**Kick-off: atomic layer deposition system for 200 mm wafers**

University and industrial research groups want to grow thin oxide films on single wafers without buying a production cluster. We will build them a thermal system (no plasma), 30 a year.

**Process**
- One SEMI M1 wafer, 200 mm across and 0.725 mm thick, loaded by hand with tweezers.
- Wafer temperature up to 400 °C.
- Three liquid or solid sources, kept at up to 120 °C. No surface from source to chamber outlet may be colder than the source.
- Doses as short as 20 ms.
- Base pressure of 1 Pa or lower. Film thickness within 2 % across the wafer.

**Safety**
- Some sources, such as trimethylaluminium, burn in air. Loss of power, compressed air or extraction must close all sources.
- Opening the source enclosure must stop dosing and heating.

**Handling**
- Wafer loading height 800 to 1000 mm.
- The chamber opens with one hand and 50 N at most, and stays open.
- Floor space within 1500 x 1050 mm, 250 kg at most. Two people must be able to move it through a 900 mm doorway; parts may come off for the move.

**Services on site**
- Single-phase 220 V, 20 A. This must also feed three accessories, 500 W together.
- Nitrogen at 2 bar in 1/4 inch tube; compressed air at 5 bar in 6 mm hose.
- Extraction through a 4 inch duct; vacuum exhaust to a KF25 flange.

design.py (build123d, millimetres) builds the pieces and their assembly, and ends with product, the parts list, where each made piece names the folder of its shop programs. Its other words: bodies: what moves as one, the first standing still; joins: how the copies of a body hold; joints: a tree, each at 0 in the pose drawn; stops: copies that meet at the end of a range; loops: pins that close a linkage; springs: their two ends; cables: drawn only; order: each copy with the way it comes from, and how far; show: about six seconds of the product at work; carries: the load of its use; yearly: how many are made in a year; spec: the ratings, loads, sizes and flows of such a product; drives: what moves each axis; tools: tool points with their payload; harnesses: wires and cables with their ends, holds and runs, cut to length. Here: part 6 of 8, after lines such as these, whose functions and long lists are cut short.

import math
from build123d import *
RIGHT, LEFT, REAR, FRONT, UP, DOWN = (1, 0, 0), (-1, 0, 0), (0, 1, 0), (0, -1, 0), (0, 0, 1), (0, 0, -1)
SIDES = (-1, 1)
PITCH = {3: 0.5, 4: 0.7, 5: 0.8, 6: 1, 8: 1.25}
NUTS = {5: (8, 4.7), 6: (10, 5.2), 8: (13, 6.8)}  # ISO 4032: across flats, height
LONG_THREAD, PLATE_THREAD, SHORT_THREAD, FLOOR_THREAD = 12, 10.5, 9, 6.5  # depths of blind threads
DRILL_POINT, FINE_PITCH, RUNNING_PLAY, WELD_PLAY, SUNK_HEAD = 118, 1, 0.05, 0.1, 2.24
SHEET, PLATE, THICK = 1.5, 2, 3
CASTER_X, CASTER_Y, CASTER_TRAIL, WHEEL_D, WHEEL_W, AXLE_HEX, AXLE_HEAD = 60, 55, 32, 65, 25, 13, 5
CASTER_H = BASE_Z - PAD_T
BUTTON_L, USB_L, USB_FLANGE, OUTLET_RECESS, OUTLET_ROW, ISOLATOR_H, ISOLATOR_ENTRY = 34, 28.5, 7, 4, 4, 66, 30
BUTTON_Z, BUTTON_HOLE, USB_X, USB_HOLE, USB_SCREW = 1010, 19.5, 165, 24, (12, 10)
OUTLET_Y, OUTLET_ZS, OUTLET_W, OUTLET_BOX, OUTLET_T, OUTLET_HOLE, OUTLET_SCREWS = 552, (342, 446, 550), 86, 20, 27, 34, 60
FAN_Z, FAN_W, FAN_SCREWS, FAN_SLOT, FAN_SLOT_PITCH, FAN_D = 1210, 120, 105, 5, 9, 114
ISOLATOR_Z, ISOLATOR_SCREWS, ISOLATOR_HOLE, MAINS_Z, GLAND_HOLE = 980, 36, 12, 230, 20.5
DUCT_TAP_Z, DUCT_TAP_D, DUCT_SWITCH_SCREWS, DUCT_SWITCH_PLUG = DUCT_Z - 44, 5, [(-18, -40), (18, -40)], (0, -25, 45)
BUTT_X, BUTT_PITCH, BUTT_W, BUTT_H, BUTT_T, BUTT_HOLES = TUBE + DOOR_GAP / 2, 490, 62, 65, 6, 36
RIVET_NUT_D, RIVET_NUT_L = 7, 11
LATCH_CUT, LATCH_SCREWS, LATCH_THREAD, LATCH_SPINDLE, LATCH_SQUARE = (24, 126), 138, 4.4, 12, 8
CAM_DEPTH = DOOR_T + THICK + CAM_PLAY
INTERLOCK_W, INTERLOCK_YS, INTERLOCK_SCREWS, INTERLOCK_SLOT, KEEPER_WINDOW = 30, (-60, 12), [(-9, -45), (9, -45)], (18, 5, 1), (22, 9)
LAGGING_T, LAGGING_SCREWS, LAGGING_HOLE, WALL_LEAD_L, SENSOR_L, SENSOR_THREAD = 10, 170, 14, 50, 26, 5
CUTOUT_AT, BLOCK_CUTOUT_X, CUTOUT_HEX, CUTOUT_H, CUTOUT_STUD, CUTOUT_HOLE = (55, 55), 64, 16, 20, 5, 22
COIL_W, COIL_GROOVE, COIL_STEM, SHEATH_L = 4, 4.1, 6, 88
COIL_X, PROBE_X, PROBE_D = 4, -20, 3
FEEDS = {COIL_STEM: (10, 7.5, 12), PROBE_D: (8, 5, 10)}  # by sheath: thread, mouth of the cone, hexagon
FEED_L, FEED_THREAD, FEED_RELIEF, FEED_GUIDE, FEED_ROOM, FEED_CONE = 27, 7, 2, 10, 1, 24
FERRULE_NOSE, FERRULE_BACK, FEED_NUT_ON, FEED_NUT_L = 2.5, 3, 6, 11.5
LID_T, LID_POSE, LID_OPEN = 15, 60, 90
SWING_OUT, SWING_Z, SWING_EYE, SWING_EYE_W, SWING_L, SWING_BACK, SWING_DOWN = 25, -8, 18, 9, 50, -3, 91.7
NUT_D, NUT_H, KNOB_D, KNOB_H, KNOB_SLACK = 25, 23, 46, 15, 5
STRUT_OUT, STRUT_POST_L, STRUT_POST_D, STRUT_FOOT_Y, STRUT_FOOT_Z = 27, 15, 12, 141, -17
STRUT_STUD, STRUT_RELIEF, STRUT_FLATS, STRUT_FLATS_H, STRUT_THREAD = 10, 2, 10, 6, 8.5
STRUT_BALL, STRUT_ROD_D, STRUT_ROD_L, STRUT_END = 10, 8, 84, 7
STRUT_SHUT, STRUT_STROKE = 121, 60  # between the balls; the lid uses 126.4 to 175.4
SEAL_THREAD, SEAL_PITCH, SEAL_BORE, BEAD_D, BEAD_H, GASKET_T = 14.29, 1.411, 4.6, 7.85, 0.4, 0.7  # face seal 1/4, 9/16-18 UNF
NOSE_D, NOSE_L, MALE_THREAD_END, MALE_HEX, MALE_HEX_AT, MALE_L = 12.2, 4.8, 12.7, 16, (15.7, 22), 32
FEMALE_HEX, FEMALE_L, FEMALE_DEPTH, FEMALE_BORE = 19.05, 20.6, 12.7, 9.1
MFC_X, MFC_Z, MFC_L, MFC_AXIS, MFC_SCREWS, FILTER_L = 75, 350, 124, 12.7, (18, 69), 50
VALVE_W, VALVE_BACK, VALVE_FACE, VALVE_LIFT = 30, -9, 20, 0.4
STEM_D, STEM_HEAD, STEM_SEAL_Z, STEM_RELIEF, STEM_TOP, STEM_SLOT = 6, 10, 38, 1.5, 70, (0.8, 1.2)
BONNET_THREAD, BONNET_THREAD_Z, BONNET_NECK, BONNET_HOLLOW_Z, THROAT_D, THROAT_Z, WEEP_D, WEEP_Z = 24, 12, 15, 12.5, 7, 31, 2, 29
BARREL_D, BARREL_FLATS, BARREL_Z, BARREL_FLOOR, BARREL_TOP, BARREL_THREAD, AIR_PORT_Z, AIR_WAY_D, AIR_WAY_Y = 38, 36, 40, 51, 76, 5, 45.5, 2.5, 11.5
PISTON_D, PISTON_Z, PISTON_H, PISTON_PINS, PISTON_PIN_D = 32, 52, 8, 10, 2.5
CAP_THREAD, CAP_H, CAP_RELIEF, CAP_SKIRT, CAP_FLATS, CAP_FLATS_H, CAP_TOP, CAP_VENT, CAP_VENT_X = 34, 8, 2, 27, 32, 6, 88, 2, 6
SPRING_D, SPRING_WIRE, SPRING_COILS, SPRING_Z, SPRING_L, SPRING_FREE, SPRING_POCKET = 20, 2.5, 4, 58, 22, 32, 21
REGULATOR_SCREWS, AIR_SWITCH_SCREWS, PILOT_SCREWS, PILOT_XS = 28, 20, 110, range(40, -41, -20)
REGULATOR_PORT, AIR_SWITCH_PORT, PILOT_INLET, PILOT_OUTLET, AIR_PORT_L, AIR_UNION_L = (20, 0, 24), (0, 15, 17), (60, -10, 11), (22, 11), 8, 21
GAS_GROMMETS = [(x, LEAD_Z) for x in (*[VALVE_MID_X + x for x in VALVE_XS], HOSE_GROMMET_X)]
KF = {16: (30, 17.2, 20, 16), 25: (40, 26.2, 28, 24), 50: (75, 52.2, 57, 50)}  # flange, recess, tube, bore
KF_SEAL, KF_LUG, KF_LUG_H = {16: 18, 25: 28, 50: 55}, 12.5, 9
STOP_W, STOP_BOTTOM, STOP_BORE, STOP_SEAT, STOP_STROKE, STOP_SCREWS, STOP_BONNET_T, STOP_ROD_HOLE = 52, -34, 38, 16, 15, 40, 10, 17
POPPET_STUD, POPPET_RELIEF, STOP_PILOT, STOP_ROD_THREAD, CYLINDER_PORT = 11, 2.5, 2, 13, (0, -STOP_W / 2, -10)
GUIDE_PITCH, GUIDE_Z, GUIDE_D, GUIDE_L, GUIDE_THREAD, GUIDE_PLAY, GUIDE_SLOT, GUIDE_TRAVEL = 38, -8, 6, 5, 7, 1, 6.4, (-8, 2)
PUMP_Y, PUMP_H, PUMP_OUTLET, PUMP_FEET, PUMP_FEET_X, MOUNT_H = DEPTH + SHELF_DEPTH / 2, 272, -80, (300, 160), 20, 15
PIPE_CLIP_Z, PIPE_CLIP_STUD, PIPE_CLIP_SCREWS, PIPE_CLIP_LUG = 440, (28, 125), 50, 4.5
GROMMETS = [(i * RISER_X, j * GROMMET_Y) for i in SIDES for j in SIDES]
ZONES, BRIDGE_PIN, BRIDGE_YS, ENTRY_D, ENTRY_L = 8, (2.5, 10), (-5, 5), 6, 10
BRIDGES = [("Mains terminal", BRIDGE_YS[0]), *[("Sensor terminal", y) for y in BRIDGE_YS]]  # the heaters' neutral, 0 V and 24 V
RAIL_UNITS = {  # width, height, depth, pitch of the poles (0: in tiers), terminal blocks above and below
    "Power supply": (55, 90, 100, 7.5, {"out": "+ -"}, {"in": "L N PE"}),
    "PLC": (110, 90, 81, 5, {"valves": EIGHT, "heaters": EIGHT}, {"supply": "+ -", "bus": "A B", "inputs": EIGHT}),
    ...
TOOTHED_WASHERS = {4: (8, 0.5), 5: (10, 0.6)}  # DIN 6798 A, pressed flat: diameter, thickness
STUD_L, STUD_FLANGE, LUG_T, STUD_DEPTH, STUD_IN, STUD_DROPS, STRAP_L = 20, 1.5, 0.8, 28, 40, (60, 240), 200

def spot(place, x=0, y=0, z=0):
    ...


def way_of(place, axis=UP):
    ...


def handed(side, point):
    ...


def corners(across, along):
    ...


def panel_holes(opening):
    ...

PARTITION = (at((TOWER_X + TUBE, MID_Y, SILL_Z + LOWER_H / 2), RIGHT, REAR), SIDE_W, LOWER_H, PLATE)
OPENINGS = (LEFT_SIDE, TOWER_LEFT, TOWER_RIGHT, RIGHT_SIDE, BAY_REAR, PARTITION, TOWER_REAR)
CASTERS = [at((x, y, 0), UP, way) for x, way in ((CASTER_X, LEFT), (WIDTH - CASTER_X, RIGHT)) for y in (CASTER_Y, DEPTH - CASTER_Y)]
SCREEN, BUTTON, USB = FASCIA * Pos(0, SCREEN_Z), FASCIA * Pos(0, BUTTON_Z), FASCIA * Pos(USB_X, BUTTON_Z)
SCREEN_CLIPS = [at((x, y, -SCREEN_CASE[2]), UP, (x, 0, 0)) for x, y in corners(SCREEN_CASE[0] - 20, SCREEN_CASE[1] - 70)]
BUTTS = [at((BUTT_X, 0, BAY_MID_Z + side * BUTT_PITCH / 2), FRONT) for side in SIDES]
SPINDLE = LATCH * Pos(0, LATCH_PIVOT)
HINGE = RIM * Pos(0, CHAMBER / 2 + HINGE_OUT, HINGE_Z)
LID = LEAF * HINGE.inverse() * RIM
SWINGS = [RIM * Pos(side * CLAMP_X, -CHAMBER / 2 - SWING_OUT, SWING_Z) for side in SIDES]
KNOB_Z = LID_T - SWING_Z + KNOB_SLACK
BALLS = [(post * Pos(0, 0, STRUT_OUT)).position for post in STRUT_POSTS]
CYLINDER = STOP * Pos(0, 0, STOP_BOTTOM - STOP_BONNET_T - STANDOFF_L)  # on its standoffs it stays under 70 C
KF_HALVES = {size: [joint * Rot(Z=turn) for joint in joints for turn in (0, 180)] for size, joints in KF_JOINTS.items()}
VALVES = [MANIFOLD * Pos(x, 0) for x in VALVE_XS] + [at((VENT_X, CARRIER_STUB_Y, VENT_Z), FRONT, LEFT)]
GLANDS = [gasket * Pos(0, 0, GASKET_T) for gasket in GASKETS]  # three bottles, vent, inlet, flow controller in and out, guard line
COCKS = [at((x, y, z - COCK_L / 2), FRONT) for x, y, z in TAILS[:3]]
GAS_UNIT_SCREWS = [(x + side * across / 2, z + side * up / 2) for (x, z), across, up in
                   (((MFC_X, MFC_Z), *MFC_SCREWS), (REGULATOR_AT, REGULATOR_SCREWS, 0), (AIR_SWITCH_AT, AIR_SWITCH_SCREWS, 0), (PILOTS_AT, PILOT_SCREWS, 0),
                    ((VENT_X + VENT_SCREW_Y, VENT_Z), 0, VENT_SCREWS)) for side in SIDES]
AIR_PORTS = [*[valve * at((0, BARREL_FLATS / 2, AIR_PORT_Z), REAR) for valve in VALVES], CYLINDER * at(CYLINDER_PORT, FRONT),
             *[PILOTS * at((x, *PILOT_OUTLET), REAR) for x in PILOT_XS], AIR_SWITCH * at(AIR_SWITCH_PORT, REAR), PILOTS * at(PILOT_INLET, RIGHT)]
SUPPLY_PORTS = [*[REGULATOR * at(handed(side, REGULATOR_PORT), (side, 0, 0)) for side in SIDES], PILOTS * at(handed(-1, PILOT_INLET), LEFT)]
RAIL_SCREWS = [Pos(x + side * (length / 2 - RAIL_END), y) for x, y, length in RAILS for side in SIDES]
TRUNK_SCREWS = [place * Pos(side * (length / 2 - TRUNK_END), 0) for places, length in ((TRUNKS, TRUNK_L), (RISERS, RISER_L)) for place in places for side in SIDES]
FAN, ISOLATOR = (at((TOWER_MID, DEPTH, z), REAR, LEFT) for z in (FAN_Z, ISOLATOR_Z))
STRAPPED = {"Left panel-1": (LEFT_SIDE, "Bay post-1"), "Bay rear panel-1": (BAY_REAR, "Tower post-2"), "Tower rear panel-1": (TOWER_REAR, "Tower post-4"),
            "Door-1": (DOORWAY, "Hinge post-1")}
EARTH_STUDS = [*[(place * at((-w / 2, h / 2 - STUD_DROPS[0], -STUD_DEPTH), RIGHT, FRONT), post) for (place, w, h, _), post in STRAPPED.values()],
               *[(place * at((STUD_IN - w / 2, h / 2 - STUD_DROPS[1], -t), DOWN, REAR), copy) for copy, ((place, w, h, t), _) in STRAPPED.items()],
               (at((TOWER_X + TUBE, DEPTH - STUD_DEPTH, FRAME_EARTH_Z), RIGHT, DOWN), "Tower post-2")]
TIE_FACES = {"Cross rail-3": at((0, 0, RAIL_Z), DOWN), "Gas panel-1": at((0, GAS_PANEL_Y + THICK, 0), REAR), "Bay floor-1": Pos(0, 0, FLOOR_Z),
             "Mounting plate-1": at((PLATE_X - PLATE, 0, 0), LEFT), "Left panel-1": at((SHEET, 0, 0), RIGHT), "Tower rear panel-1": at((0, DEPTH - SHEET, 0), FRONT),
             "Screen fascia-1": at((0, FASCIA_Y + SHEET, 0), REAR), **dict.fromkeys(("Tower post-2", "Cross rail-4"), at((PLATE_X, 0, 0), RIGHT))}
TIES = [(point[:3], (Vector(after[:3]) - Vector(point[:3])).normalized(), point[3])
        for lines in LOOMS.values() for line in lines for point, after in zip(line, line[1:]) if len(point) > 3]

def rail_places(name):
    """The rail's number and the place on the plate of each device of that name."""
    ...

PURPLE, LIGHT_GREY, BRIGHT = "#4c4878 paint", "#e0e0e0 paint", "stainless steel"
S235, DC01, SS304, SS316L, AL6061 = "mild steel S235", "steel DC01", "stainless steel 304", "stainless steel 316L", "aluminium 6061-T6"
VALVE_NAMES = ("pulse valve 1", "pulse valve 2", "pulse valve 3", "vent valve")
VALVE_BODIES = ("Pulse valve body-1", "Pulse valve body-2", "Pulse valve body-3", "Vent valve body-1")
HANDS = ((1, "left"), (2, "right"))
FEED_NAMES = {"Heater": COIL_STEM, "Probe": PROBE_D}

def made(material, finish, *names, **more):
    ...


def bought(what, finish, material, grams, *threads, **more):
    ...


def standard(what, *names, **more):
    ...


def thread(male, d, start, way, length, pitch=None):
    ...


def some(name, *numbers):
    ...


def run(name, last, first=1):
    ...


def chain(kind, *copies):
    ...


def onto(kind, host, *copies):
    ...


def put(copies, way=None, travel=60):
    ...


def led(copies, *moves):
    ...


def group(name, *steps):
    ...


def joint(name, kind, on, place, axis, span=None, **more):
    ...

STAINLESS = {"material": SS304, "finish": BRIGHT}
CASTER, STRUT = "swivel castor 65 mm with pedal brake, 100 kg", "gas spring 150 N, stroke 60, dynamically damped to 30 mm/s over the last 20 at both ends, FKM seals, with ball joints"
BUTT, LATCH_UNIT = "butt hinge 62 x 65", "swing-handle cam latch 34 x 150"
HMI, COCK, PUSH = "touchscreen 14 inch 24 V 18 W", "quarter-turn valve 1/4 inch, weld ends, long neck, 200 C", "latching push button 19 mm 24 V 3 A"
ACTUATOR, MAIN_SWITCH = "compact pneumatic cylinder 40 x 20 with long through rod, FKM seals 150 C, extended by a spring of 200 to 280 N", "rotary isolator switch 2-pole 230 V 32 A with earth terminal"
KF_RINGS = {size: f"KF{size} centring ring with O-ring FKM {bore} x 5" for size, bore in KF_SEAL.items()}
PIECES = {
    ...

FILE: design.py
    **made(SS304, BRIGHT, "Strut post", threads=[thread(True, 6, (0, 0, -STRUT_STUD), UP, STRUT_STUD - STRUT_RELIEF)]),
    **made(SS304, BRIGHT, "Lid fork", "Lid handle", "Hinge base", "Hinge leaf", "Clevis", "Lagging cover", "Rear reflector", "Front reflector", "Outlet port",
           "Trap cap", "Trap pot", "Cross body", "KF16 stub", "KF25 stub", "Stop valve body", "Foreline tube", "Exhaust pipe", "Valve bracket"),
    **made("stainless steel 17-4PH", BRIGHT, "Hinge pin", "Clevis pin", "Clamp ring"),
    **made("brass C360", "nickel", "Clamp nut"),
    **made(SS316L, BRIGHT, "Heat shield", "Hot plate", "Stage", "Injector", "Link tube", "Supply tube", "Carrier tube", "Delivery tube", "Vent tube", "Seal gland", "Bottle",
           "Bottle base", "Bottle top", "Vent elbow", "Guard stub", "Guard adapter", "Poppet", "Stem bellows", "Stop bonnet", "Foreline bellows", "Bellows collar"),
    **made(SS316L, BRIGHT, "Male connector", threads=[thread(True, SEAL_THREAD, (0, 0, NOSE_L), UP, MALE_THREAD_END - NOSE_L, SEAL_PITCH)]),
    **made(SS316L, BRIGHT, "Heater feedthrough", threads=[thread(True, FEEDS[COIL_STEM][0], (0, 0, 0), UP, FEED_THREAD, FINE_PITCH)]),
    **made(SS316L, BRIGHT, "Probe feedthrough", threads=[thread(True, FEEDS[PROBE_D][0], (0, 0, 0), UP, FEED_THREAD, FINE_PITCH)]),
    **made(SS316L, BRIGHT, "Pulse valve body", "Vent valve body", threads=[thread(False, BONNET_THREAD, (0, 0, VALVE_FACE), DOWN, VALVE_FACE - BONNET_THREAD_Z, FINE_PITCH)], set=True),
    **made(SS316L, BRIGHT, "Valve stem", threads=[thread(True, 4, (0, 0, STEM_TOP), DOWN, STEM_TOP - PISTON_Z - STEM_RELIEF)]),
    **made(SS304, BRIGHT, "Valve bonnet", threads=[thread(True, BONNET_THREAD, (0, 0, VALVE_FACE), DOWN, 7, FINE_PITCH), thread(False, CAP_THREAD, (0, 0, BARREL_TOP), DOWN, CAP_H, FINE_PITCH)]),
    **made(AL6061, "aluminium", "Valve piston", threads=[thread(False, 4, (0, 0, PISTON_Z), UP, SPRING_Z - PISTON_Z)]),
    **made(AL6061, "aluminium", "Valve cap", threads=[thread(True, CAP_THREAD, (0, 0, BARREL_TOP - CAP_H), UP, CAP_H - CAP_RELIEF, FINE_PITCH),
                                                      thread(False, 5, (0, 0, CAP_TOP), DOWN, CAP_TOP - SPRING_Z - SPRING_L)]),
    **made("spring steel", "steel", "Valve spring"),
    **made("PFA", "white plastic", "Valve seat"),
    **made("phenolic laminate", "black plastic", "Clamp knob"),
    **made("PEEK", "#b8a888 plastic", "Chamber foot", "Block spacer"),
    **made("ceramic machinable", "white plastic", "Stage post"),
    **made("ceramic fibre board", "white plastic", "Lagging pad"),
    **made("FR4", "green plastic", "Driver board"),
    **made(S235, LIGHT_GREY, "Tongue pad"),
    **made(SS316L, BRIGHT, "Inlet stub"),

    **standard("ISO7045 M3x5", "Latch screw"),
    **standard("ISO7045 M3x6", "Board screw"),
    **standard("ISO7045 M3x8", "USB screw"),
    **standard("ISO7045 M4x6", "Rail screw", "Duct screw", "Tongue screw"),
    **standard("ISO7045 M4x10", "Gas unit screw", "Fan screw", "Screen screw", "Outlet screw", "Isolator screw", "Extraction switch screw", "Interlock screw"),
    **standard("ISO7045 M4x16", "Lagging screw", "Lid cover screw", **STAINLESS),
    **standard("ISO7045 M5x10", "Pipe clip screw"),
    **standard("ISO4762 M5x16", "Hinge base screw", "Reflector screw", "KF16 screw", "KF25 screw", "KF50 screw", **STAINLESS),
    **standard("ISO4762 M5x25", "Manifold screw", **STAINLESS),
    **standard("ISO4762 M5x35", "Block screw", **STAINLESS),
    **standard("ISO4762 M5x100", "Cylinder screw", **STAINLESS),
    **standard("ISO4762 M6x10", "Deck screw"),
    **standard("ISO4762 M6x12", "Gas panel screw"),
    **standard("ISO4762 M6x25", "Chamber screw", "Hinge leaf screw", **STAINLESS),
    **standard("ISO10642 M4x10", "Stage screw", **STAINLESS),
    **standard("ISO10642 M5x14", "Leaf screw", **STAINLESS),
    **standard("ISO4026 M4x6", "Set screw", **STAINLESS),
    **standard("ISO4026 M5x25", "Lift screw", **STAINLESS),
    **standard("ISO4032 M5", "Lift nut", **STAINLESS),
    **standard("ISO2338 2x4", "Ring pin", **STAINLESS),
    **standard("ISO2338 5x12", "Hinge dowel", **STAINLESS),
    **standard("ISO4017 M6x10", "Caster bolt"),
    **standard("ISO4017 M8x55", "Shelf bolt"),
    **standard("ISO7040 M8", "Shelf nut", "Mount nut"),
    **standard("ISO4032 M6", "Pipe clip nut"),
    **standard("CLINCH M6", "Floor nut", "Rear panel nut"),
    **standard("CLINCH M4", "Hatch nut"),
    **standard("STANDOFF M3x10", "Board standoff"),
    **standard("DIN137 M8", "Wave washer"),
    **standard("DIN6799 6", "Clevis clip", "Hinge clip", **STAINLESS),
    **dict.fromkeys(("Panel screw", "Fascia screw", "Hatch screw", "Earth screw"),
                    bought("pan head screw M4 x 8 with captive toothed lock washer", BRIGHT, SS304, 2, thread(True, 4, (0, 0, 0), DOWN, 8 - TOOTHED_WASHERS[4][1]))),
    **dict.fromkeys(("Cam screw", "Bracket bolt"), bought("serrated flange bolt DIN 6921 M5 x 10", "zinc steel", "bolt steel 23MnB4", 4, thread(True, 5, (0, 0, 0), DOWN, 10))),
    "Guide screw": bought("shoulder screw 6 x 5, M5", BRIGHT, SS304, 4.5, thread(True, 5, (0, 0, 0), DOWN, GUIDE_THREAD)),
    "Chamber earth spacer": bought("spacer sleeve 10 x 5.3 x 12", "nickel", "brass C360", 6),
    "Mount bolt": bought("serrated flange bolt DIN 6921 M8 x 12", "zinc steel", "bolt steel 23MnB4", 14, thread(True, 8, (0, 0, 0), DOWN, 12)),
    "Lagging spacer": bought("spacer sleeve 7 x 4.3 x 10", BRIGHT, SS304, 2),
    "Cylinder standoff": bought("spacer sleeve 8 x 5.3 x 25", BRIGHT, SS304, 5.6),
    "Post screw": bought("vented socket cap screw M4 x 25", BRIGHT, SS304, 3, thread(True, 4, (0, 0, 0), DOWN, 25)),
    "Injector screw": bought("vented socket cap screw M4 x 30", BRIGHT, SS304, 3.5, thread(True, 4, (0, 0, 0), DOWN, 30)),
    **{f"{name} ferrule": bought(f"graphite compression ferrule {sheath} mm, 24 degrees, 450 C", "#38383a plastic", "graphite", 0.15) for name, sheath in FEED_NAMES.items()},
    **{f"{name} nut": bought(f"compression nut M{FEEDS[sheath][0]} x 1, silver-plated thread", BRIGHT, SS316L, 5,
                             thread(False, FEEDS[sheath][0], (0, 0, -FERRULE_BACK), UP, FERRULE_BACK + FEED_NUT_ON, FINE_PITCH)) for name, sheath in FEED_NAMES.items()},
    "Stem seal": bought("O-ring FKM 3.5 x 1.5", "black rubber", "rubber FKM", 0.1),
    "Piston seal": bought("O-ring FKM 28.5 x 2", "black rubber", "rubber FKM", 0.6),
    "Poppet seal": bought("O-ring FKM 23.4 x 3.53", "black rubber", "rubber FKM", 1.5),
    "Bonnet seal": bought("O-ring FKM 41 x 2.5", "black rubber", "rubber FKM", 1.2),
    **{f"KF{size} seal": bought(KF_RINGS[size], "black rubber", "rubber FKM", grams) for size, grams in ((16, 2.6), (25, 3.8), (50, 6.8))},
    **{f"KF{size} ring": bought(KF_RINGS[size], BRIGHT, SS304, grams) for size, grams in ((16, 3), (25, 8), (50, 18))},
    **{f"KF{size} clamp": bought(f"KF{size} bolted clamp, half", "aluminium", AL6061, grams, thread(False, 5, (-KF[size][0] / 2 - KF_LUG, KF_LUG_H, 0), FRONT, 8))
       for size, grams in ((16, 22), (25, 28), (50, 53))},

    "Inner seal": bought("O-ring FKM 315 x 3.53", "#2fae94 rubber", "rubber FKM", 18),
    "Outer seal": bought("O-ring FKM 355 x 3.53", "#2fae94 rubber", "rubber FKM", 21),
    "Lid cover": bought("insulating cover 300 x 300 x 20, glass mat in PTFE-coated glass cloth, with four sunk eyelets M4 and hot-surface sign", "#8d8c86 fabric", "fabric", 400),
    "Lid grip": bought("self-fusing silicone tape 260 C, wound 5 thick over 100, with silicone adhesive 250 C under its first turn", "black rubber", "silicone", 24),
    "Caster plate": bought(CASTER, "zinc steel", DC01, 190),
    "Caster fork": bought(CASTER, "zinc steel", DC01, 260),
    "Caster wheel": bought(CASTER, "#2a2a2a plastic", "PA6", 100),
    "Strut ball": bought(STRUT, "chrome", "steel C45", 9, thread(True, 6, (0, 0, STRUT_POST_L - STRUT_OUT), DOWN, STRUT_END)),
    "Strut socket": bought(STRUT, "chrome", "steel C45", 13),
    "Strut tube": bought(STRUT, "#1c1c1c paint", S235, 85),
    "Strut rod": bought(STRUT, "chrome", "steel C45", 35),
    "Frame leaf": bought(BUTT, BRIGHT, SS304, 110),
    "Door leaf": bought(BUTT, BRIGHT, SS304, 90),
    "Rivet nut": bought("flush rivet nut M5", "zinc steel", S235, 2, thread(False, 5, (0, 0, 0), DOWN, RIVET_NUT_L)),
    "Latch body": bought(LATCH_UNIT, "#d8d8da paint", "zinc", 190, *[thread(False, 3, (0, side * LATCH_SCREWS / 2, 0), UP, LATCH_THREAD) for side in SIDES]),
    "Latch lever": bought(LATCH_UNIT, "chrome", "zinc", 70, thread(False, 5, (0, 0, 0.2 - CAM_DEPTH - THICK), UP, 12)),
    "Latch cam": bought("latch cam 45 with square hole 8", "zinc steel", S235, 20),
    "Door interlock": bought("tongue-operated safety switch, two positive-opening contacts, 24 V 2 A", "#c0281e plastic", "PBT-GF30", 80,
                             *[thread(False, 4, (x, y, 0), DOWN, SHORT_THREAD) for x, y in INTERLOCK_SCREWS]),
    "Interlock tongue": bought("coded interlock tongue 12 x 36 with foot", BRIGHT, SS304, 13),
    "Swing bolt": bought("eye bolt DIN 444 LB M8 x 50", BRIGHT, SS304, 28, thread(True, 8, (0, 0, SWING_L), DOWN, 32)),
    "Thrust washer": bought("bronze thrust washer 8 x 16 x 1", "bronze", "phosphor bronze", 1.3),
    "Touchscreen": bought(HMI, "#3c3c3e plastic", "ABS", 2000, *[thread(False, 4, spot(place), UP, SHORT_THREAD) for place in SCREEN_CLIPS]),
    "Screen glass": bought(HMI, "#2368c7 plastic", "glass", 220),
    "Screen trim": bought(HMI, "aluminium", AL6061, 30),
    "Screen clip": bought("panel mounting clip for the touchscreen", "zinc steel", DC01, 18),
    "Button body": bought(PUSH, BRIGHT, SS304, 25, thread(True, 19, (0, 0, 0), DOWN, 16, 1)),
    "Button cap": bought(PUSH, "#f0f0f0 plastic", SS304, 5),
    "Button nut": bought("panel nut M19 x 1", "nickel", "brass C360", 4, thread(False, 19, (0, 0, 0), UP, 3, 1)),
    "USB socket": bought("USB-A panel socket, 24 mm, with its lead", "#34587f plastic", "PA6", 25, *[thread(False, 3, (side * USB_SCREW[0], side * USB_SCREW[1], -SHEET), DOWN, USB_FLANGE) for side in SIDES]),
    "Mains outlet": bought("surface socket outlet 86 x 86, 250 V 10 A", "#e6e4e0 plastic", "PC V0", 120, *[thread(False, 4, (side * OUTLET_SCREWS / 2, 0, 0), UP, PLATE_THREAD) for side in SIDES]),
    "Rating plate": bought("self-adhesive rating plate 86 x 58 x 0.5", "aluminium", AL6061, 7),
    "Gas union": bought("bulkhead compression union 1/4 inch", BRIGHT, SS316L, 50, thread(True, 12, (0, 0, 0), DOWN, 24, 1)),
    "Union nut": bought("compression nut with ferrules 1/4 inch", BRIGHT, SS316L, 10, thread(False, 12, (0, 0, 0), UP, 8, 1)),
    "Air union": bought("bulkhead push-in union 6 mm", "nickel", "brass C360", 25, thread(True, 12, (0, 0, 0), DOWN, 18, 1)),
    "Union lock nut": bought("lock nut M12 x 1", BRIGHT, SS304, 4, thread(False, 12, (0, 0, 0), UP, 4, 1)),
    "Stage heater": bought("mineral-insulated coil heater 4 x 4, 220 V 1000 W, with a cold end of 88 that ends in bare pins, sealed after brazing", BRIGHT, SS316L, 200),
    "Stage probe": bought("duplex sheathed thermocouple type K, 3 mm, that ends in bare pins, sealed after brazing", BRIGHT, SS316L, 5),
    "Heater terminal head": bought("shrouded ceramic terminal head, two screw terminals, with clamp for a sheath of 6", "white plastic", "ceramic steatite", 10),
    "Probe terminal head": bought("ceramic terminal head, four screw terminals of type K alloys, with clamp for a sheath of 3", "white plastic", "ceramic steatite", 9),
    "Wall heater": bought("formed square tubular heater 6.6 x 6.6 x 490, 220 V 300 W", BRIGHT, SS304, 110),
    "Cartridge heater": bought("cartridge heater 8 x 50, 220 V 125 W", BRIGHT, SS304, 15),
    "Screw-in sensor": bought("screw-in thermocouple type K, M6", BRIGHT, SS304, 10, thread(True, 6, (0, 0, 0), DOWN, SENSOR_THREAD)),
    **{f"{zone} cut-out": bought(f"bimetal thermal cut-out {degrees} C, 250 V 10 A, reset by hand, stud M4, one lead in and two out", "white plastic", "brass C360", 12,
                                 thread(True, 4, (0, 0, 0), DOWN, CUTOUT_STUD)) for zone, degrees in (("Wall", 180), ("Manifold", 220))},
    "Line heater": bought("heating tape 220 V 60 W with thermocouple and thermal fuse 240 C, in glass cloth", "#b9b6ab fabric", "fabric", 90),
    "Trap jacket": bought("heating jacket 220 V 150 W with thermocouple, thermal fuse 185 C, socket and straps", "#8d8c86 fabric", "fabric", 350),
    "Bottle jacket": bought("wrap-round heating jacket 220 V 60 W with 24 W of it in its neck, thermocouple, thermal fuse, socket and straps", "#8d8c86 fabric", "fabric", 170),
    "Bottle strap": bought("cylinder strap 16 wide, glass-reinforced, with buckle and cradle", "black rubber", "silicone", 15),
    "Wafer": bought("silicon wafer 200 mm", "#565b70 plastic", "crystal silicon", 53, prop=True),
    "Diaphragm": bought("valve diaphragm 22.5, three domed leaves of 0.1, aged cobalt spring alloy", BRIGHT, "stainless spring steel 301", 0.9, flexible=True),
    "Seal gasket": bought("face seal 1/4 gasket", BRIGHT, SS316L, 0.5),
    "Vent restrictor": bought("face seal 1/4 gasket with an orifice of 0.6", BRIGHT, SS316L, 0.6),
    "Seal nut": bought("face seal 1/4 female nut", BRIGHT, SS316L, 28, thread(False, SEAL_THREAD, (0, 0, 0), DOWN, FEMALE_DEPTH, SEAL_PITCH)),
    "Gas filter": bought("in-line gas filter 1/4 inch, weld ends", BRIGHT, SS316L, 45),
    "Carrier valve": bought("solenoid shut-off valve 1/4 inch, normally closed, weld ends, 24 V 4 W", BRIGHT, SS316L, 170),
    "Guard valve": bought("3/2 solenoid valve 1/4 inch for vacuum, weld ends, outlet vented when off, 24 V 4 W with suppressor", BRIGHT, SS316L, 170),
    "Guard hose": bought("corrugated stainless hose 1/4 inch, weld ends", BRIGHT, SS316L, 50),
    "Relief valve": bought("vacuum-tight relief valve KF16, opens at 0.1 bar over", BRIGHT, SS304, 110),
    "Extraction switch": bought("differential air pressure switch, closes over 30 Pa, 24 V 2 A", "#505358 plastic", "PC V0", 100,
                                *[thread(False, 4, (x, y, 0), UP, PLATE_THREAD) for x, y in DUCT_SWITCH_SCREWS]),
    "Flow controller": bought("mass flow controller 200 sccm, 24 V 5 W", "#c8c8c4 paint", SS316L, 900,
                              *[thread(True, SEAL_THREAD, (0, 0, side * (MFC_L / 2 - NOSE_L)), (0, 0, -side), 11, SEAL_PITCH) for side in SIDES],
                              *[thread(False, 4, (side * MFC_SCREWS[0] / 2, MFC_AXIS, side * MFC_SCREWS[1] / 2), FRONT, SHORT_THREAD) for side in SIDES]),
    "Cock body": bought(COCK, BRIGHT, SS316L, 100),
    "Cock plug": bought(COCK, "#b02020 paint", SS316L, 32),
    "Air regulator": bought("air filter regulator with gauge, 0.5 MPa", "#b8bcc0 paint", "aluminium A380", 260,
                            *[thread(False, 4, (side * REGULATOR_SCREWS / 2, 0, 0), UP, SHORT_THREAD) for side in SIDES], *[thread(False, 5, handed(side, REGULATOR_PORT), (-side, 0, 0), AIR_PORT_L) for side in SIDES]),
    "Air switch": bought("air pressure switch 24 V", "#505358 plastic", "PBT-GF30", 50,
                         *[thread(False, 4, (side * AIR_SWITCH_SCREWS / 2, 0, 0), UP, SHORT_THREAD) for side in SIDES], thread(False, 5, AIR_SWITCH_PORT, FRONT, AIR_PORT_L)),
    "Pilot island": bought("manifold of five 3/2 solenoid pilot valves on two commons, 24 V 2 W each", "#b8bcc0 paint", AL6061, 600,
                           *[thread(False, 4, (side * PILOT_SCREWS / 2, 0, 0), UP, SHORT_THREAD) for side in SIDES], *[thread(False, 5, (x, *PILOT_OUTLET), FRONT, AIR_PORT_L) for x in PILOT_XS],
                           *[thread(False, 5, handed(side, PILOT_INLET), (-side, 0, 0), AIR_PORT_L) for side in SIDES]),
    "Air fitting": bought("all-metal push-in fitting M5 for hose of 4, FKM seals, 150 C", "nickel", "brass C360", 4, thread(True, 5, (0, 0, 0), DOWN, 4)),
    "Supply fitting": bought("push-in fitting M5 for hose of 6", "nickel", "brass C360", 6, thread(True, 5, (0, 0, 0), DOWN, 4)),
    "Hose clip": bought("self-adhesive clip for three hoses of 4", "black plastic", "PA6", 2),
    "Trap cartridge": bought("stainless honeycomb trap cartridge 50 x 95", BRIGHT, SS304, 120),
    "Vacuum gauge": bought("Pirani gauge KF16 with piezo sensor against atmosphere and set-point relay with adjustable hysteresis, on under 10 and off over 30 mbar, 24 V 1 W", "#30507c plastic", SS304, 140),
    "Stop cylinder": bought(ACTUATOR, "aluminium", AL6061, 280, thread(False, 5, CYLINDER_PORT, REAR, AIR_PORT_L)),
    "Stop rod": bought(ACTUATOR, "chrome", SS304, 130, thread(False, 8, (0, 0, 0), DOWN, STOP_ROD_THREAD)),
    "Pump elbow": bought("KF25 elbow", BRIGHT, SS304, 150),
    "Vacuum pump": bought("two-stage rotary vane pump 16 m3/h, 220 V 550 W, with its oil", "#6f7378 paint", "aluminium A380", 30000),
    "Pipe clip": bought("rubber-lined pipe clip 28, half with stud M6", "zinc steel", DC01, 55, thread(True, 6, (0, -PIPE_CLIP_STUD[1], 0), REAR, PIPE_CLIP_STUD[1] - PIPE_CLIP_STUD[0]),
                        *[thread(False, 5, (side * PIPE_CLIP_SCREWS / 2, 0, 0), FRONT, PIPE_CLIP_LUG) for side in SIDES]),
    "Pipe clip cap": bought("rubber-lined pipe clip 28, plain half", "zinc steel", DC01, 25),
    "Pump mount": bought("rubber bobbin mount 30 x 15, M8", "black rubber", "rubber NR", 40, thread(True, 8, (0, 0, MOUNT_H), UP, 20), thread(False, 8, (0, 0, 0), UP, SHORT_THREAD)),
    "Device rail": bought("DIN rail 35 x 7.5 x 440", "zinc steel", DC01, 150),
    "Short rail": bought("DIN rail 35 x 7.5 x 320", "zinc steel", DC01, 110),
    "Cross duct": bought("slotted wiring duct 40 x 60 x 456", "#8c9094 plastic", "PVC", 115),
    "Upright duct": bought("slotted wiring duct 40 x 60 x 580", "#8c9094 plastic", "PVC", 145),
    "Cross duct cover": bought("wiring duct cover 40 x 456", "#8c9094 plastic", "PVC", 40),
    "Upright duct cover": bought("wiring duct cover 40 x 580", "#8c9094 plastic", "PVC", 50),
    "Power supply": bought("DIN rail power supply 230 V to 24 V 96 W", "aluminium", "PC V0", 420),
    "PLC": bought("PLC 24 V 8 W, 8 inputs, 16 transistor outputs, RS-485, Ethernet", "#46525c plastic", "PC V0", 420),
    "Thermocouple module": bought("thermocouple input module, 8 channels, RS-485, 24 V 2 W", "#46525c plastic", "PC V0", 220),
    "Analogue module": bought("analogue module, 2 in and 1 out, RS-485, 24 V 2 W", "#46525c plastic", "PC V0", 170),
    "Solid-state relay": bought("solid-state relay on heat sink, 230 V 15 A, input 24 V", "#26282a plastic", "PC V0", 260),
    "Temperature limiter": bought("latching temperature limiter, thermal cut-out, 24 V 3 W", "#d0d0c8 plastic", "PC V0", 200),
    "Fuse holder": bought("fuse holder 10 x 38 with fuse, 230 V", "#e4e4e0 plastic", "PC V0", 60),
    "Motor breaker": bought("circuit breaker for motors, curve K, 1-pole 230 V 4 A", "#e4e4e0 plastic", "PC V0", 115),
    "Contactor": bought("contactor 2-pole 230 V 25 A, coil 24 V 5 W with suppressor", "#d8d8d4 plastic", "PC V0", 240),
    "Circuit breaker": bought("residual-current circuit breaker with overcurrent trip, curve C, 2-pole 230 V 20 A 30 mA", "#e4e4e0 plastic", "PC V0", 220),
    "Mains terminal": bought("three-tier terminal block 4 mm2, L, N and PE", "#9a9c9e plastic", "PA6 V0", 25),
    "Sensor terminal": bought("three-tier sensor terminal block 2.5 mm2", "#9a9c9e plastic", "PA6 V0", 20),
    "Distribution terminal": bought("three-tier terminal block 6 mm2, all six clamps linked", "#9a9c9e plastic", "PA6 V0", 35),
    "Terminal bridge": bought("plug-in bridge for terminal blocks, 8-way", "#c0281e plastic", "copper", 6),
    "Fuse busbar": bought("plug-in busbar for fuse holders, 8 pins at 17.5, with feed terminal", "#c4c6c8 plastic", "copper", 30),
    "Earth terminal": bought("earth terminal block 6 mm2", "#8fb52a plastic", "PA6 V0", 22),
    **{name: bought(f"rubber grommet 28 x 22 for sheet of {t}", "black rubber", "rubber EPDM", 3)
       for name, t in (("Outlet grommet", SHEET), ("Grommet", PLATE), ("Gas panel grommet", THICK))},
    "Tie mount": bought("self-adhesive cable tie mount 19 x 19", "white plastic", "PA6", 1),
    "Earth stud": bought("earthing weld stud M5 x 20 with flange of 12", "copper", S235, 3, thread(True, 5, (0, 0, STUD_FLANGE), UP, STUD_L - STUD_FLANGE)),
    **dict.fromkeys(("Earth nut", "Chamber earth nut"), bought("nut M5 with captive toothed lock washer", BRIGHT, SS304, 1.5, thread(False, 5, (0, 0, 0), UP, NUTS[5][1]))),
    "Chamber earth stud": bought("stainless earthing weld stud M5 x 20 with flange of 12", BRIGHT, SS304, 3, thread(True, 5, (0, 0, STUD_FLANGE), UP, STUD_L - STUD_FLANGE)),
    "Cabinet fan": bought("fan 120 x 25, 24 V 4 W", "black plastic", "PBT-GF30", 160, *[thread(False, 4, (x, y, 0), UP, 12) for x, y in corners(FAN_SCREWS, FAN_SCREWS)]),
    "Isolator": bought(MAIN_SWITCH, "#55585c plastic", "PA6 V0", 180, *[thread(False, 4, (x, y, -SHEET), DOWN, PLATE_THREAD) for x, y in corners(ISOLATOR_SCREWS, ISOLATOR_SCREWS)]),
    "Isolator handle": bought(MAIN_SWITCH, "#c0281e plastic", "PA6 V0", 25),
    **dict.fromkeys(("Supply cable gland", "Pump cable gland"), bought("cable gland M20", "black plastic", "PA6", 12, thread(True, 20, (0, 0, 0), DOWN, 9, 1.5))),
    "Cable gland nut": bought("lock nut M20 x 1.5", "black plastic", "PA6", 2, thread(False, 20, (0, 0, 0), UP, 5, 1.5)),
}

# The posts at the left and right of each opening, seen from outside, the partition's from inside the tower
OPENING_POSTS = [("Bay post-1", "Hinge post-1"), some("Tower post", 2, 1), some("Tower post", 3, 4), some("Tower post", 3, 4), ("Tower post-2", "Bay post-1"),
                 some("Tower post", 1, 2), some("Tower post", 4, 2)]
TABS = [(k, posts[x > 0]) for k, posts in enumerate(OPENING_POSTS) for x, _ in panel_holes(OPENINGS[k])]
KF_FLANGES = {25: [("Outlet port-1", "Trap cap-1"), ("Trap pot-1", "Cross body-1"), ("Cross body-1", "KF25 stub-1"), ("KF25 stub-2", "KF25 stub-3"),
                   ("KF25 stub-4", "Pump elbow-1"), ("Pump elbow-1", "Vacuum pump-1"), ("KF25 stub-5", "Vacuum pump-1")],
              16: [("KF16 stub-1", "Guard adapter-1"), ("KF16 stub-2", "Vacuum gauge-1"), ("KF16 stub-3", "Relief valve-1")], 50: [("Trap cap-1", "Trap pot-1")]}
JOINS = [
    # Frame: MIG; floors, roof, strips, tabs and doublers are stitched
    *chain("weld", "Front sill-1", "End sill-1", "Rear sill-1", "End sill-2", "Front sill-1", "Cross rail-1", "Rear sill-1"),
    *onto("weld", "Front sill-1", "Hinge post-1", *some("Tower post", 1, 3), *some("Caster pad", 1, 3), "Bay floor-1", "Tower sheet-1"),
    *onto("weld", "Rear sill-1", "Bay post-1", *some("Tower post", 2, 4), *some("Caster pad", 2, 4), *run("Sill sleeve", 4), "Bay floor-1", "Tower sheet-1"),
    *onto("weld", "End sill-1", "Hinge post-1", "Bay post-1", *some("Caster pad", 1, 2), "Bay floor-1"),
    *onto("weld", "End sill-2", *some("Tower post", 3, 4), *some("Caster pad", 3, 4), "Tower sheet-1"),
    *onto("weld", "Cross rail-1", "Bay floor-1", "Tower sheet-1"),

    *chain("weld", "Tower post-1", "Deck rail-1", "Hinge post-1", "Cross rail-2", "Bay post-1", "Deck rail-2", "Tower post-2", "Cross rail-4", "Tower post-1"),
    *chain("weld", "Deck rail-1", "Cross rail-3", "Deck rail-2"), *chain("weld", "Bay post-1", "Valve rail-1", "Tower post-2"),
    *chain("weld", "Tower post-3", "Top rail-1", "Tower post-1", "Cross rail-6", "Tower post-2", "Top rail-2", "Tower post-4", "Cross rail-7", "Tower post-3", "Cross rail-5", "Tower post-4"),
    *onto("weld", "Tower sheet-2", *run("Top rail", 2), *some("Cross rail", 6, 7)),
    *[[f"Post cap-{k}", f"Tower post-{k}", "weld"] for k in range(1, 5)],
    *[[f"Panel tab-{k}", post, "weld"] for k, (_, post) in enumerate(TABS, 1)],
    *onto("weld", "Tower post-1", "Fascia strip-1", "Door keeper-1"), ["Fascia strip-2", "Tower post-3", "weld"], ["Duct spigot-1", "Bay rear panel-1", "weld"],
    *onto("weld", "Door-1", *run("Door doubler", 2), "Tongue pad-1"),
    # Chamber, lid and vacuum line: TIG
    *onto("weld", "Chamber-1", "Outlet port-1", "Inlet stub-1", "Guard stub-1", "Heater feedthrough-1", "Probe feedthrough-1", *run("Clevis", 2)),
    *onto("weld", "Lid-1", "Lid handle-1", *run("Lid fork", 2)),
    *onto("braze", "Hot plate-1", "Stage heater-1", "Stage probe-1"),  # nickel filler, in vacuum
    ["Hinge dowel-1", "Chamber-1", "press"], ["Hinge dowel-2", "Lid-1", "press"], *onto("press", "Chamber-1", *run("Wall heater", 2)),
    *onto("weld", "Cross body-1", *some("KF16 stub", 2, 3)), *onto("weld", "Stop valve body-1", "KF16 stub-1", *run("KF25 stub", 2)),
    ["Stem bellows-1", "Stop bonnet-1", "weld"],
    *chain("weld", "KF25 stub-3", "Foreline tube-1", "Bellows collar-1", "Foreline bellows-1", "Bellows collar-2", "KF25 stub-4"),
    *chain("weld", "KF25 stub-5", "Exhaust pipe-1", "KF25 stub-6"),
    # Gas lines: orbital TIG, all butt welds
    ["Inlet stub-1", "Male connector-5", "weld"], ["Guard stub-1", "Male connector-6", "weld"], *chain("weld", "Seal gland-8", "Guard valve-1", "Guard hose-1", "Guard adapter-1"),
    *chain("weld", "Supply tube-1", "Gas filter-1", "Seal gland-6"),
    *chain("weld", "Seal gland-7", "Carrier valve-1", VALVE_BODIES[3], "Carrier tube-1", VALVE_BODIES[0], "Link tube-1", VALVE_BODIES[1],
           "Link tube-2", VALVE_BODIES[2], "Delivery tube-1", "Seal gland-5"),
    *chain("weld", "Vent tube-1", "Gas filter-2", "Seal gland-4"), *chain("weld", "Male connector-4", "Vent elbow-1", VALVE_BODIES[3]),
    *[[f"Male connector-{k}", body, "weld"] for k, body in enumerate(VALVE_BODIES[:3], 1)],
    *[join for k, body in enumerate(VALVE_BODIES, 1) for join in ([body, f"Valve seat-{k}", "stake"], [f"Ring pin-{k}", body, "press"])],
    *[join for k in (1, 2, 3) for join in chain("weld", *[f"{name}-{k}" for name in ("Seal gland", "Cock body", "Bottle top", "Bottle", "Bottle base")])],
    *[join for k in (1, 2, 3) for join in ([f"Bottle jacket-{k}", f"Bottle-{k}", "tie"], *[[f"Bottle strap-{k}", copy, "tie"] for copy in (f"Bottle jacket-{k}", "Gas panel-1")])],
    ["Heater ferrule-1", "Stage heater-1", "crimp"], ["Probe ferrule-1", "Stage probe-1", "crimp"],  # they grip only while their nuts squeeze them
    ["Heater terminal head-1", "Stage heater-1", "clamp"], ["Probe terminal head-1", "Stage probe-1", "clamp"],
    ["Union nut-1", "Supply tube-1", "crimp"], ["Union nut-2", "Vent tube-1", "crimp"],  # the ferrules in the nuts grip, and the nuts turn
    ["Pipe clip-1", "Exhaust pipe-1", "clamp"], ["Trap jacket-1", "Trap pot-1", "tie"], ["Lid grip-1", "Lid handle-1", "glue"], ["Rating plate-1", "Left panel-1", "glue"],
    *[[f"KF{size} clamp-{2 * k - half}", flange, "clamp"] for size, pairs in KF_FLANGES.items() for k, pair in enumerate(pairs, 1) for half in (0, 1) for flange in pair],
    *[[f"Clamp nut-{k}", f"Clamp knob-{k}", "press"] for k in (1, 2)],
    *onto("crimp", "Hinge post-1", *run("Rivet nut", 4)), *onto("crimp", "Valve rail-1", *run("Rivet nut", 6, 5)), *onto("press", "Bay floor-1", *run("Floor nut", 2)),
    *onto("press", "Mounting plate-1", *run("Board standoff", 4)), *onto("press", "Bay rear panel-1", "Rear panel nut-1", *run("Hatch nut", 4)),
    *[[f"Earth stud-{k}", host, "weld"] for k, (_, host) in enumerate(EARTH_STUDS, 1)], ["Chamber earth stud-1", "Chamber-1", "weld"],
    *[[f"Tie mount-{k}", host, "glue"] for k, (_, _, host) in enumerate(TIES, 1)], *onto("glue", "Gas panel-1", *run("Hose clip", 2)), *onto("glue", "Deck-1", *run("Hose clip", 5, 3)),
    # Bridges and busbar are plugged into spring contacts
    *[join for k, (name, _) in enumerate(BRIDGES, 1) for join in onto("press", f"Terminal bridge-{k}", *run(name, ZONES))],
    *onto("press", "Fuse busbar-1", *run("Fuse holder", ZONES)),
    *[[f"{name}-{k}", (*run("Device rail", 2), "Short rail-1")[row - 1], "snap"] for name in RAIL_UNITS for k, (row, _) in enumerate(rail_places(name), 1)],
    *[[f"{duct} cover-{k}", f"{duct}-{k}", "snap"] for duct, count in (("Cross duct", 4), ("Upright duct", 2)) for k in range(1, count + 1)],
    *onto("snap", "Mounting plate-1", *run("Grommet", len(GROMMETS))), *onto("snap", "Gas panel-1", *run("Gas panel grommet", len(GAS_GROMMETS))),
    *onto("snap", "Left panel-1", *run("Outlet grommet", 3)),
    ["Wafer-1", "Stage-1", "rests"], ["Trap cartridge-1", "Trap pot-1", "rests"],
]

BODIES = {
    "frame": [],
    "lid": ["Lid-1", "Lid handle-1", "Lid grip-1", "Lid cover-1", *run("Lid cover screw", 4), "Hinge leaf-1", "Hinge dowel-2", *run("Lid fork", 2), *run("Hinge leaf screw", 2), *some("Strut post", 3, 4), *some("Strut ball", 3, 4)],
    **{f"{hand} strut": [f"Strut tube-{k}", f"Strut socket-{k}"] for k, hand in HANDS},
    **{f"{hand} strut rod": [f"Strut rod-{k}", f"Strut socket-{k + 2}"] for k, hand in HANDS},
    **{f"{hand} bolt": [f"Swing bolt-{k}"] for k, hand in HANDS},
    **{f"{hand} knob": [f"Clamp nut-{k}", f"Clamp knob-{k}"] for k, hand in HANDS},
    "door": ["Door-1", *run("Door doubler", 2), "Latch body-1", *run("Door leaf", 2), *run("Leaf screw", 8, 5), *run("Latch screw", 2), "Earth stud-8", "Earth nut-8",
             "Tongue pad-1", "Interlock tongue-1", *run("Tongue screw", 2)],
    "latch": ["Latch lever-1", "Latch cam-1", "Cam screw-1"],
    **{valve: [f"{name}-{k}" for name in ("Valve stem", "Diaphragm", "Stem seal", "Valve piston", "Piston seal")] for k, valve in enumerate(VALVE_NAMES, 1)},
    "stop valve": ["Poppet-1", "Poppet seal-1", "Stop rod-1"],
    **{f"bottle valve {k}": [f"Cock plug-{k}"] for k in (1, 2, 3)},
    "button": ["Button cap-1"],
    "isolator": ["Isolator handle-1"],
    **{f"swivel {k}": [f"Caster fork-{k}"] for k in range(1, 5)},
    **{f"wheel {k}": [f"Caster wheel-{k}"] for k in range(1, 5)},
}

BOLTS_DOWN, BOLTS_UP = ({f"{hand} bolt": angle for _, hand in HANDS} for angle in (90, 0))
KNOB_TURNS, KNOB_OFF = (360 * travel / PITCH[8] for travel in (KNOB_SLACK, SWING_L - KNOB_Z))
STRUT_DRAWN = round((BALLS[2] - BALLS[0]).length - STRUT_SHUT, 1)
JOINTS = [
    # The gas springs carry the lid: from 57 degrees they raise it, brake it to 0.2 J before its stop and hold it there; under 40 it sinks shut on their damping; 38 N lift it at the handle.
    joint("lid", "hinge", "frame", spot(HINGE), LEFT, (-LID_POSE, LID_OPEN - LID_POSE), after=BOLTS_DOWN, holds_by=["Thrust washer-1", "Hinge leaf-1"]),
    *[joint(f"{hand} strut", "hinge", "frame", BALLS[k - 1], RIGHT) for k, hand in HANDS],
    *[joint(f"{hand} strut rod", "slide", f"{hand} strut", BALLS[k + 1], (BALLS[k + 1] - BALLS[k - 1]).normalized(), (-STRUT_DRAWN, STRUT_STROKE - STRUT_DRAWN)) for k, hand in HANDS],
    *[joint(f"{hand} bolt", "hinge", "frame", spot(SWINGS[k - 1]), RIGHT, (SWING_BACK, SWING_DOWN), holds_by="hand") for k, hand in HANDS],
    *[joint(f"{hand} knob", "screw", f"{hand} bolt", spot(SWINGS[k - 1], z=KNOB_Z), UP, (-KNOB_TURNS, KNOB_OFF), pitch=PITCH[8], comes_out=True,
            after={"lid": -LID_POSE, **BOLTS_UP}) for k, hand in HANDS],
    joint("door", "hinge", "frame", spot(BUTTS[0], z=BUTT_T), DOWN, (0, 180), after={"latch": 90}),
    joint("latch", "hinge", "door", spot(SPINDLE), REAR, (0, 90), holds_by=["Latch body-1", "Latch lever-1"]),  # its button first lets the lever spring out
    *[joint(name, "slide", "frame", spot(valve, z=STEM_SEAL_Z), FRONT, (0, VALVE_LIFT)) for name, valve in zip(VALVE_NAMES, VALVES)],
    joint("stop valve", "slide", "frame", spot(CYLINDER), DOWN, (0, STOP_STROKE)),
    *[joint(f"bottle valve {k}", "hinge", "frame", spot(cock), FRONT, (0, 90), holds_by=[f"Cock body-{k}", f"Cock plug-{k}"]) for k, cock in enumerate(COCKS, 1)],
    joint("button", "slide", "frame", spot(BUTTON), REAR, (0, 2), holds_by=["Button body-1", "Button cap-1"]),
    joint("isolator", "hinge", "frame", spot(ISOLATOR), REAR, (0, 90), holds_by=["Isolator-1", "Isolator handle-1"]),
    *[joint(f"swivel {k}", "hinge", "frame", spot(caster, z=CASTER_H - 10), UP) for k, caster in enumerate(CASTERS, 1)],
    *[joint(f"wheel {k}", "hinge", f"swivel {k}", spot(caster, CASTER_TRAIL, 0, WHEEL_D / 2), REAR) for k, caster in enumerate(CASTERS, 1)],
]


def of_opening(name, opening):
    return [f"{name}-{k}" for k, (index, _) in enumerate(TABS, 1) if OPENINGS[index] is opening]


def fit_panel(copy, opening, travel=60):
    return [put(copy, way_of(opening[0]), travel), put(of_opening("Panel screw", opening), way_of(opening[0]), 20)]


def fit_ties(host, *moves):
    """The mounts on that copy; the moves lead on out of the frame."""
    return led([f"Tie mount-{k}" for k, (_, _, copy) in enumerate(TIES, 1) if copy == host], way_of(TIE_FACES[host], (0, 0, 30)), *moves)


def on_stud(name, k, *moves):
    return led(f"{name}-{k}", way_of(EARTH_STUDS[k - 1][0], (0, 0, 45)), *moves)


def fit_stud(k):
    return [on_stud("Earth stud", k), on_stud("Earth nut", k)]


def on_posts(name):
    return [on_stud(name, k, way_of(opening[0], (0, 0, 100))) for k, (opening, _) in enumerate(STRAPPED.values(), 1)]


def fit_actuator(k):
    return [put(f"Clamp ring-{k}", FRONT), group(f"stem {k}", put(f"Valve stem-{k}"), put(f"Stem seal-{k}", FRONT)), put(f"@stem {k}", FRONT),
            put(f"Valve bonnet-{k}", FRONT), group(f"piston {k}", put(f"Valve piston-{k}"), put(f"Piston seal-{k}", FRONT)), put(f"@piston {k}", FRONT),
            put(f"Valve spring-{k}", FRONT), put(f"Valve cap-{k}", FRONT), put(f"Lift screw-{k}", FRONT), put(f"Lift nut-{k}", FRONT),
            put(f"Air fitting-{k}", way_of(AIR_PORTS[k - 1]), 20)]


def fit_ring(size, k, way):
    return [group(f"KF{size} ring {k}", put(f"KF{size} ring-{k}"), put(f"KF{size} seal-{k}", way, 20)), put(f"@KF{size} ring {k}", way, 20)]


def fit_clamp(size, k):
    """Halves that close from the front reach their place past the gas panel's edge."""
    ways = {half: way_of(KF_HALVES[size][half - 1], (0, 45, 0)) for half in (2 * k - 1, 2 * k)}
    return [led(f"KF{size} {name}-{half}", way, *[(0, -50, 0), (200, 0, 0), (0, -400, 0)] * (way[1] < 0 and size != 25)) for name in ("clamp", "screw") for half, way in ways.items()]


def fit_flange(size, k, copy, way):
    return [*fit_ring(size, k, way), put(copy, way, 30), *fit_clamp(size, k)]


def gland_and_nut(k, way):
    return [group(f"gland {k}", put(f"Seal gland-{k}"), put(f"Seal nut-{k}", way_of(GLANDS[k - 1]))), put(f"@gland {k}", way)]


# Caster bolts, strut posts, valve pistons, the poppet's stud and the screws of hinges and latch are set with thread-locking compound for 230 C
ORDER = [
    # The frame is welded up from its base, coated, and set on its casters
    put("Front sill-1"), put("Cross rail-1", UP), put("Rear sill-1", REAR), put(run("Sill sleeve", 4), REAR), put("End sill-1", LEFT), put("End sill-2", RIGHT), put(run("Caster pad", 4), DOWN),
    put(["Bay floor-1", "Tower sheet-1"], UP), put(["Hinge post-1", "Bay post-1", *run("Tower post", 4)], UP), put(run("Post cap", 4), UP),
    put(some("Cross rail", 2, 4, 6), LEFT), put(some("Cross rail", 5, 7), RIGHT), put([*run("Deck rail", 2), *run("Top rail", 2)], UP), put("Cross rail-3", UP, 80),
    put("Tower sheet-2", UP), put("Valve rail-1", REAR),
    *[put(of_opening("Panel tab", opening), way_of(opening[0]), 20) for opening in OPENINGS], put([*run("Fascia strip", 2), "Door keeper-1"], FRONT),
    *on_posts("Earth stud"), on_stud("Earth stud", 9, (0, 100, 0)),
    put(run("Rivet nut", 4), FRONT), put(run("Rivet nut", 6, 5), FRONT, 700), put(run("Floor nut", 2), DOWN), *on_posts("Earth nut"),
    fit_ties("Bay floor-1", (0, 0, 800)), fit_ties("Cross rail-3", (-800, 0, 0)), fit_ties("Cross rail-4", (0, 0, 100), (600, 0, 0)), fit_ties("Tower post-2", (0, 100, 0)),
    *[put([f"Caster {name}-{k}" for name in ("plate", "fork", "wheel")], DOWN) for k in range(1, 5)],
    *[led(some("Caster bolt", *numbers), (0, 0, -12), (0, side * 20, 0), (0, 0, -100)) for side, numbers in ((1, (1, 3, 5, 7, 10, 12, 14, 16)), (-1, (2, 4, 6, 8, 9, 11, 13, 15)))],

    # Controls
    group("controls", put("Mounting plate-1"), put(run("Board standoff", 4), LEFT), fit_ties("Mounting plate-1"), put(run("Grommet", len(GROMMETS)), RIGHT),
          put([*run("Device rail", 2), "Short rail-1"], RIGHT), put(run("Rail screw", len(RAIL_SCREWS)), RIGHT),
          put([*run("Cross duct", 4), *run("Upright duct", 2)], RIGHT), put(run("Duct screw", len(TRUNK_SCREWS)), RIGHT, 80),
          put("Driver board-1", RIGHT, 80), put(run("Board screw", 4), RIGHT, 80),
          *[put(copy, RIGHT, 120) for name in RAIL_UNITS for copy in run(name, len(rail_places(name)))],
          led("Fuse busbar-1", (0, 0, ENTRY_L + 2), (100, 0, 0)), put(run("Terminal bridge", len(BRIDGES)), RIGHT, 80)),
    led("@controls", (100, 0, 0), (0, 800, 0)),
    *[led(screw, (200, 0, 0), (0, 0, lift), (0, 800, 0)) for screw, lift in zip(of_opening("Panel screw", PARTITION), (50, -50, 50, -50))], on_stud("Earth nut", 9, (0, 100, 0)),

    # Gas panel: the manifold is welded, then its valves are built up
    group("gas panel",
          put(VALVE_BODIES[0]), put("Link tube-1", RIGHT), put(VALVE_BODIES[1], RIGHT), put("Link tube-2", RIGHT), put(VALVE_BODIES[2], RIGHT), put(run("Male connector", 3), DOWN),
          put("Delivery tube-1", RIGHT), put("Carrier tube-1", LEFT), put(VALVE_BODIES[3], DOWN), put("Vent elbow-1", LEFT), put("Male connector-4", REAR), put("Carrier valve-1", DOWN),
          *gland_and_nut(5, UP), *gland_and_nut(7, DOWN), put(run("Valve seat", 4), FRONT), put(run("Diaphragm", 4), FRONT), put(run("Ring pin", 3), UP), put("Ring pin-4", RIGHT),
          put("Rear heater block-1", REAR), put("Front heater block-1", FRONT), put(run("Block screw", 4), FRONT),
          put([*run("Cartridge heater", 2), "Screw-in sensor-2", "Manifold cut-out-1", "Earth screw-2"], UP), put(run("Set screw", 2), REAR),
          put(some("Block spacer", 5, 6), FRONT), put("Front reflector-1", FRONT), put(run("Reflector screw", 2), FRONT), *[step for k in range(1, 5) for step in fit_actuator(k)],
          put("Seal gasket-6", DOWN), put("Flow controller-1", DOWN), put("Seal gasket-5", DOWN),
          group("supply line", put("Supply tube-1"), put("Gas filter-1", UP), *gland_and_nut(6, UP)), put("@supply line", DOWN), put("Union nut-1", LEFT),
          put(some("Block spacer", 3, 4), REAR), put("Rear reflector-1", REAR), put(some("Block spacer", 1, 2), REAR), put("Gas panel-1", REAR), put(run("Manifold screw", 2), REAR),
          put(["Air regulator-1", "Air switch-1", "Pilot island-1"], FRONT), put(run("Gas unit screw", len(GAS_UNIT_SCREWS)), REAR),
          put(run("Air fitting", 11, 6), UP, 20), put("Air fitting-12", RIGHT, 20),
          *[led(f"Supply fitting-{k}", way_of(place, (0, 0, 10)), (0, -200, 0)) for k, place in enumerate(SUPPLY_PORTS, 1)],
          put([*run("Gas panel grommet", len(GAS_GROMMETS)), *run("Hose clip", 2)], FRONT), fit_ties("Gas panel-1")),
    led("@gas panel", (60, 0, 0), (0, 0, 800)), put(run("Gas panel screw", 2), UP, 20),

    # Chamber and deck
    group("deck",
          put("Chamber-1"), put(["Outlet port-1", "Heater feedthrough-1", "Probe feedthrough-1", "Chamber earth stud-1"], DOWN), put(run("Clevis", 2), FRONT),
          group("inlet", put("Inlet stub-1"), put("Male connector-5", DOWN)), put("@inlet", DOWN), put("Guard stub-1", DOWN), put("Male connector-6", DOWN),
          group("hot plate", put("Hot plate-1"), put("Stage heater-1", UP, 130), put("Stage probe-1", DOWN)),
          put(run("Stage post", 3), UP), put("Heat shield-1", UP), put(run("Stage post", 6, 4), UP), put("@hot plate", UP, 130), put(run("Post screw", 3), UP),
          put("Stage-1", UP), put(run("Stage screw", 6), UP), put("Injector-1", UP), put(run("Injector screw", 2), UP),
          put(["Heater ferrule-1", "Probe ferrule-1"], DOWN), put(["Heater nut-1", "Probe nut-1"], DOWN),
          put([*run("Wall heater", 2), "Screw-in sensor-1", "Wall cut-out-1"], DOWN), put("Lagging pad-1", DOWN, 80), put(run("Lagging spacer", 4), DOWN),
          put("Lagging cover-1", DOWN, 80), put(run("Lagging screw", 4), DOWN),
          put("Hinge dowel-1", REAR), put("Hinge base-1", REAR), put(run("Hinge base screw", 2), REAR), put("Strut post-1", LEFT), put("Strut post-2", RIGHT),
          put(run("Chamber foot", 4), DOWN), put("Deck-1", DOWN, 100), put([*run("Chamber screw", 4), "Earth screw-1", *run("Hose clip", 5, 3)], DOWN),
          put("Chamber earth spacer-1", DOWN), put("Chamber earth nut-1", DOWN), put(["Heater terminal head-1", "Probe terminal head-1"], DOWN)),
    put("Seal gasket-4", UP), put("@deck", UP, 600), led(some("Deck screw", 1, 3), (0, 0, -60), (0, -80, 0)), led(some("Deck screw", 2, 4), (0, 0, -60), (0, 80, 0)),
    led(some("Gas panel screw", 3, 4), (0, 0, -90), (0, 450, 0)),
    {"put": ["Line heater-1"], "in_place": "wound"},

    # Lid, struts and clamps
    put(["Inner seal-1", "Outer seal-1"], UP),
    group("lid", put("Lid-1"), put(["Lid handle-1", *run("Lid fork", 2)], way_of(LID, FRONT)), put("Hinge dowel-2", way_of(LID, REAR)), put("Hinge leaf-1", way_of(LID, REAR)),
          put(run("Hinge leaf screw", 2), way_of(LID, REAR)), put("Strut post-3", LEFT), put("Strut post-4", RIGHT),
          put("Lid cover-1", way_of(LID, UP)), put(run("Lid cover screw", 4), way_of(LID, UP))),
    put("@lid", UP), put(run("Thrust washer", 2), REAR), put(run("Wave washer", 2), REAR), put("Hinge pin-1", LEFT, 70), put(run("Hinge clip", 2), REAR, 20),
    *[put([f"Strut tube-{k}", f"Strut rod-{k}", *some("Strut socket", k, k + 2), *some("Strut ball", k, k + 2)], way) for k, way in ((1, LEFT), (2, RIGHT))],
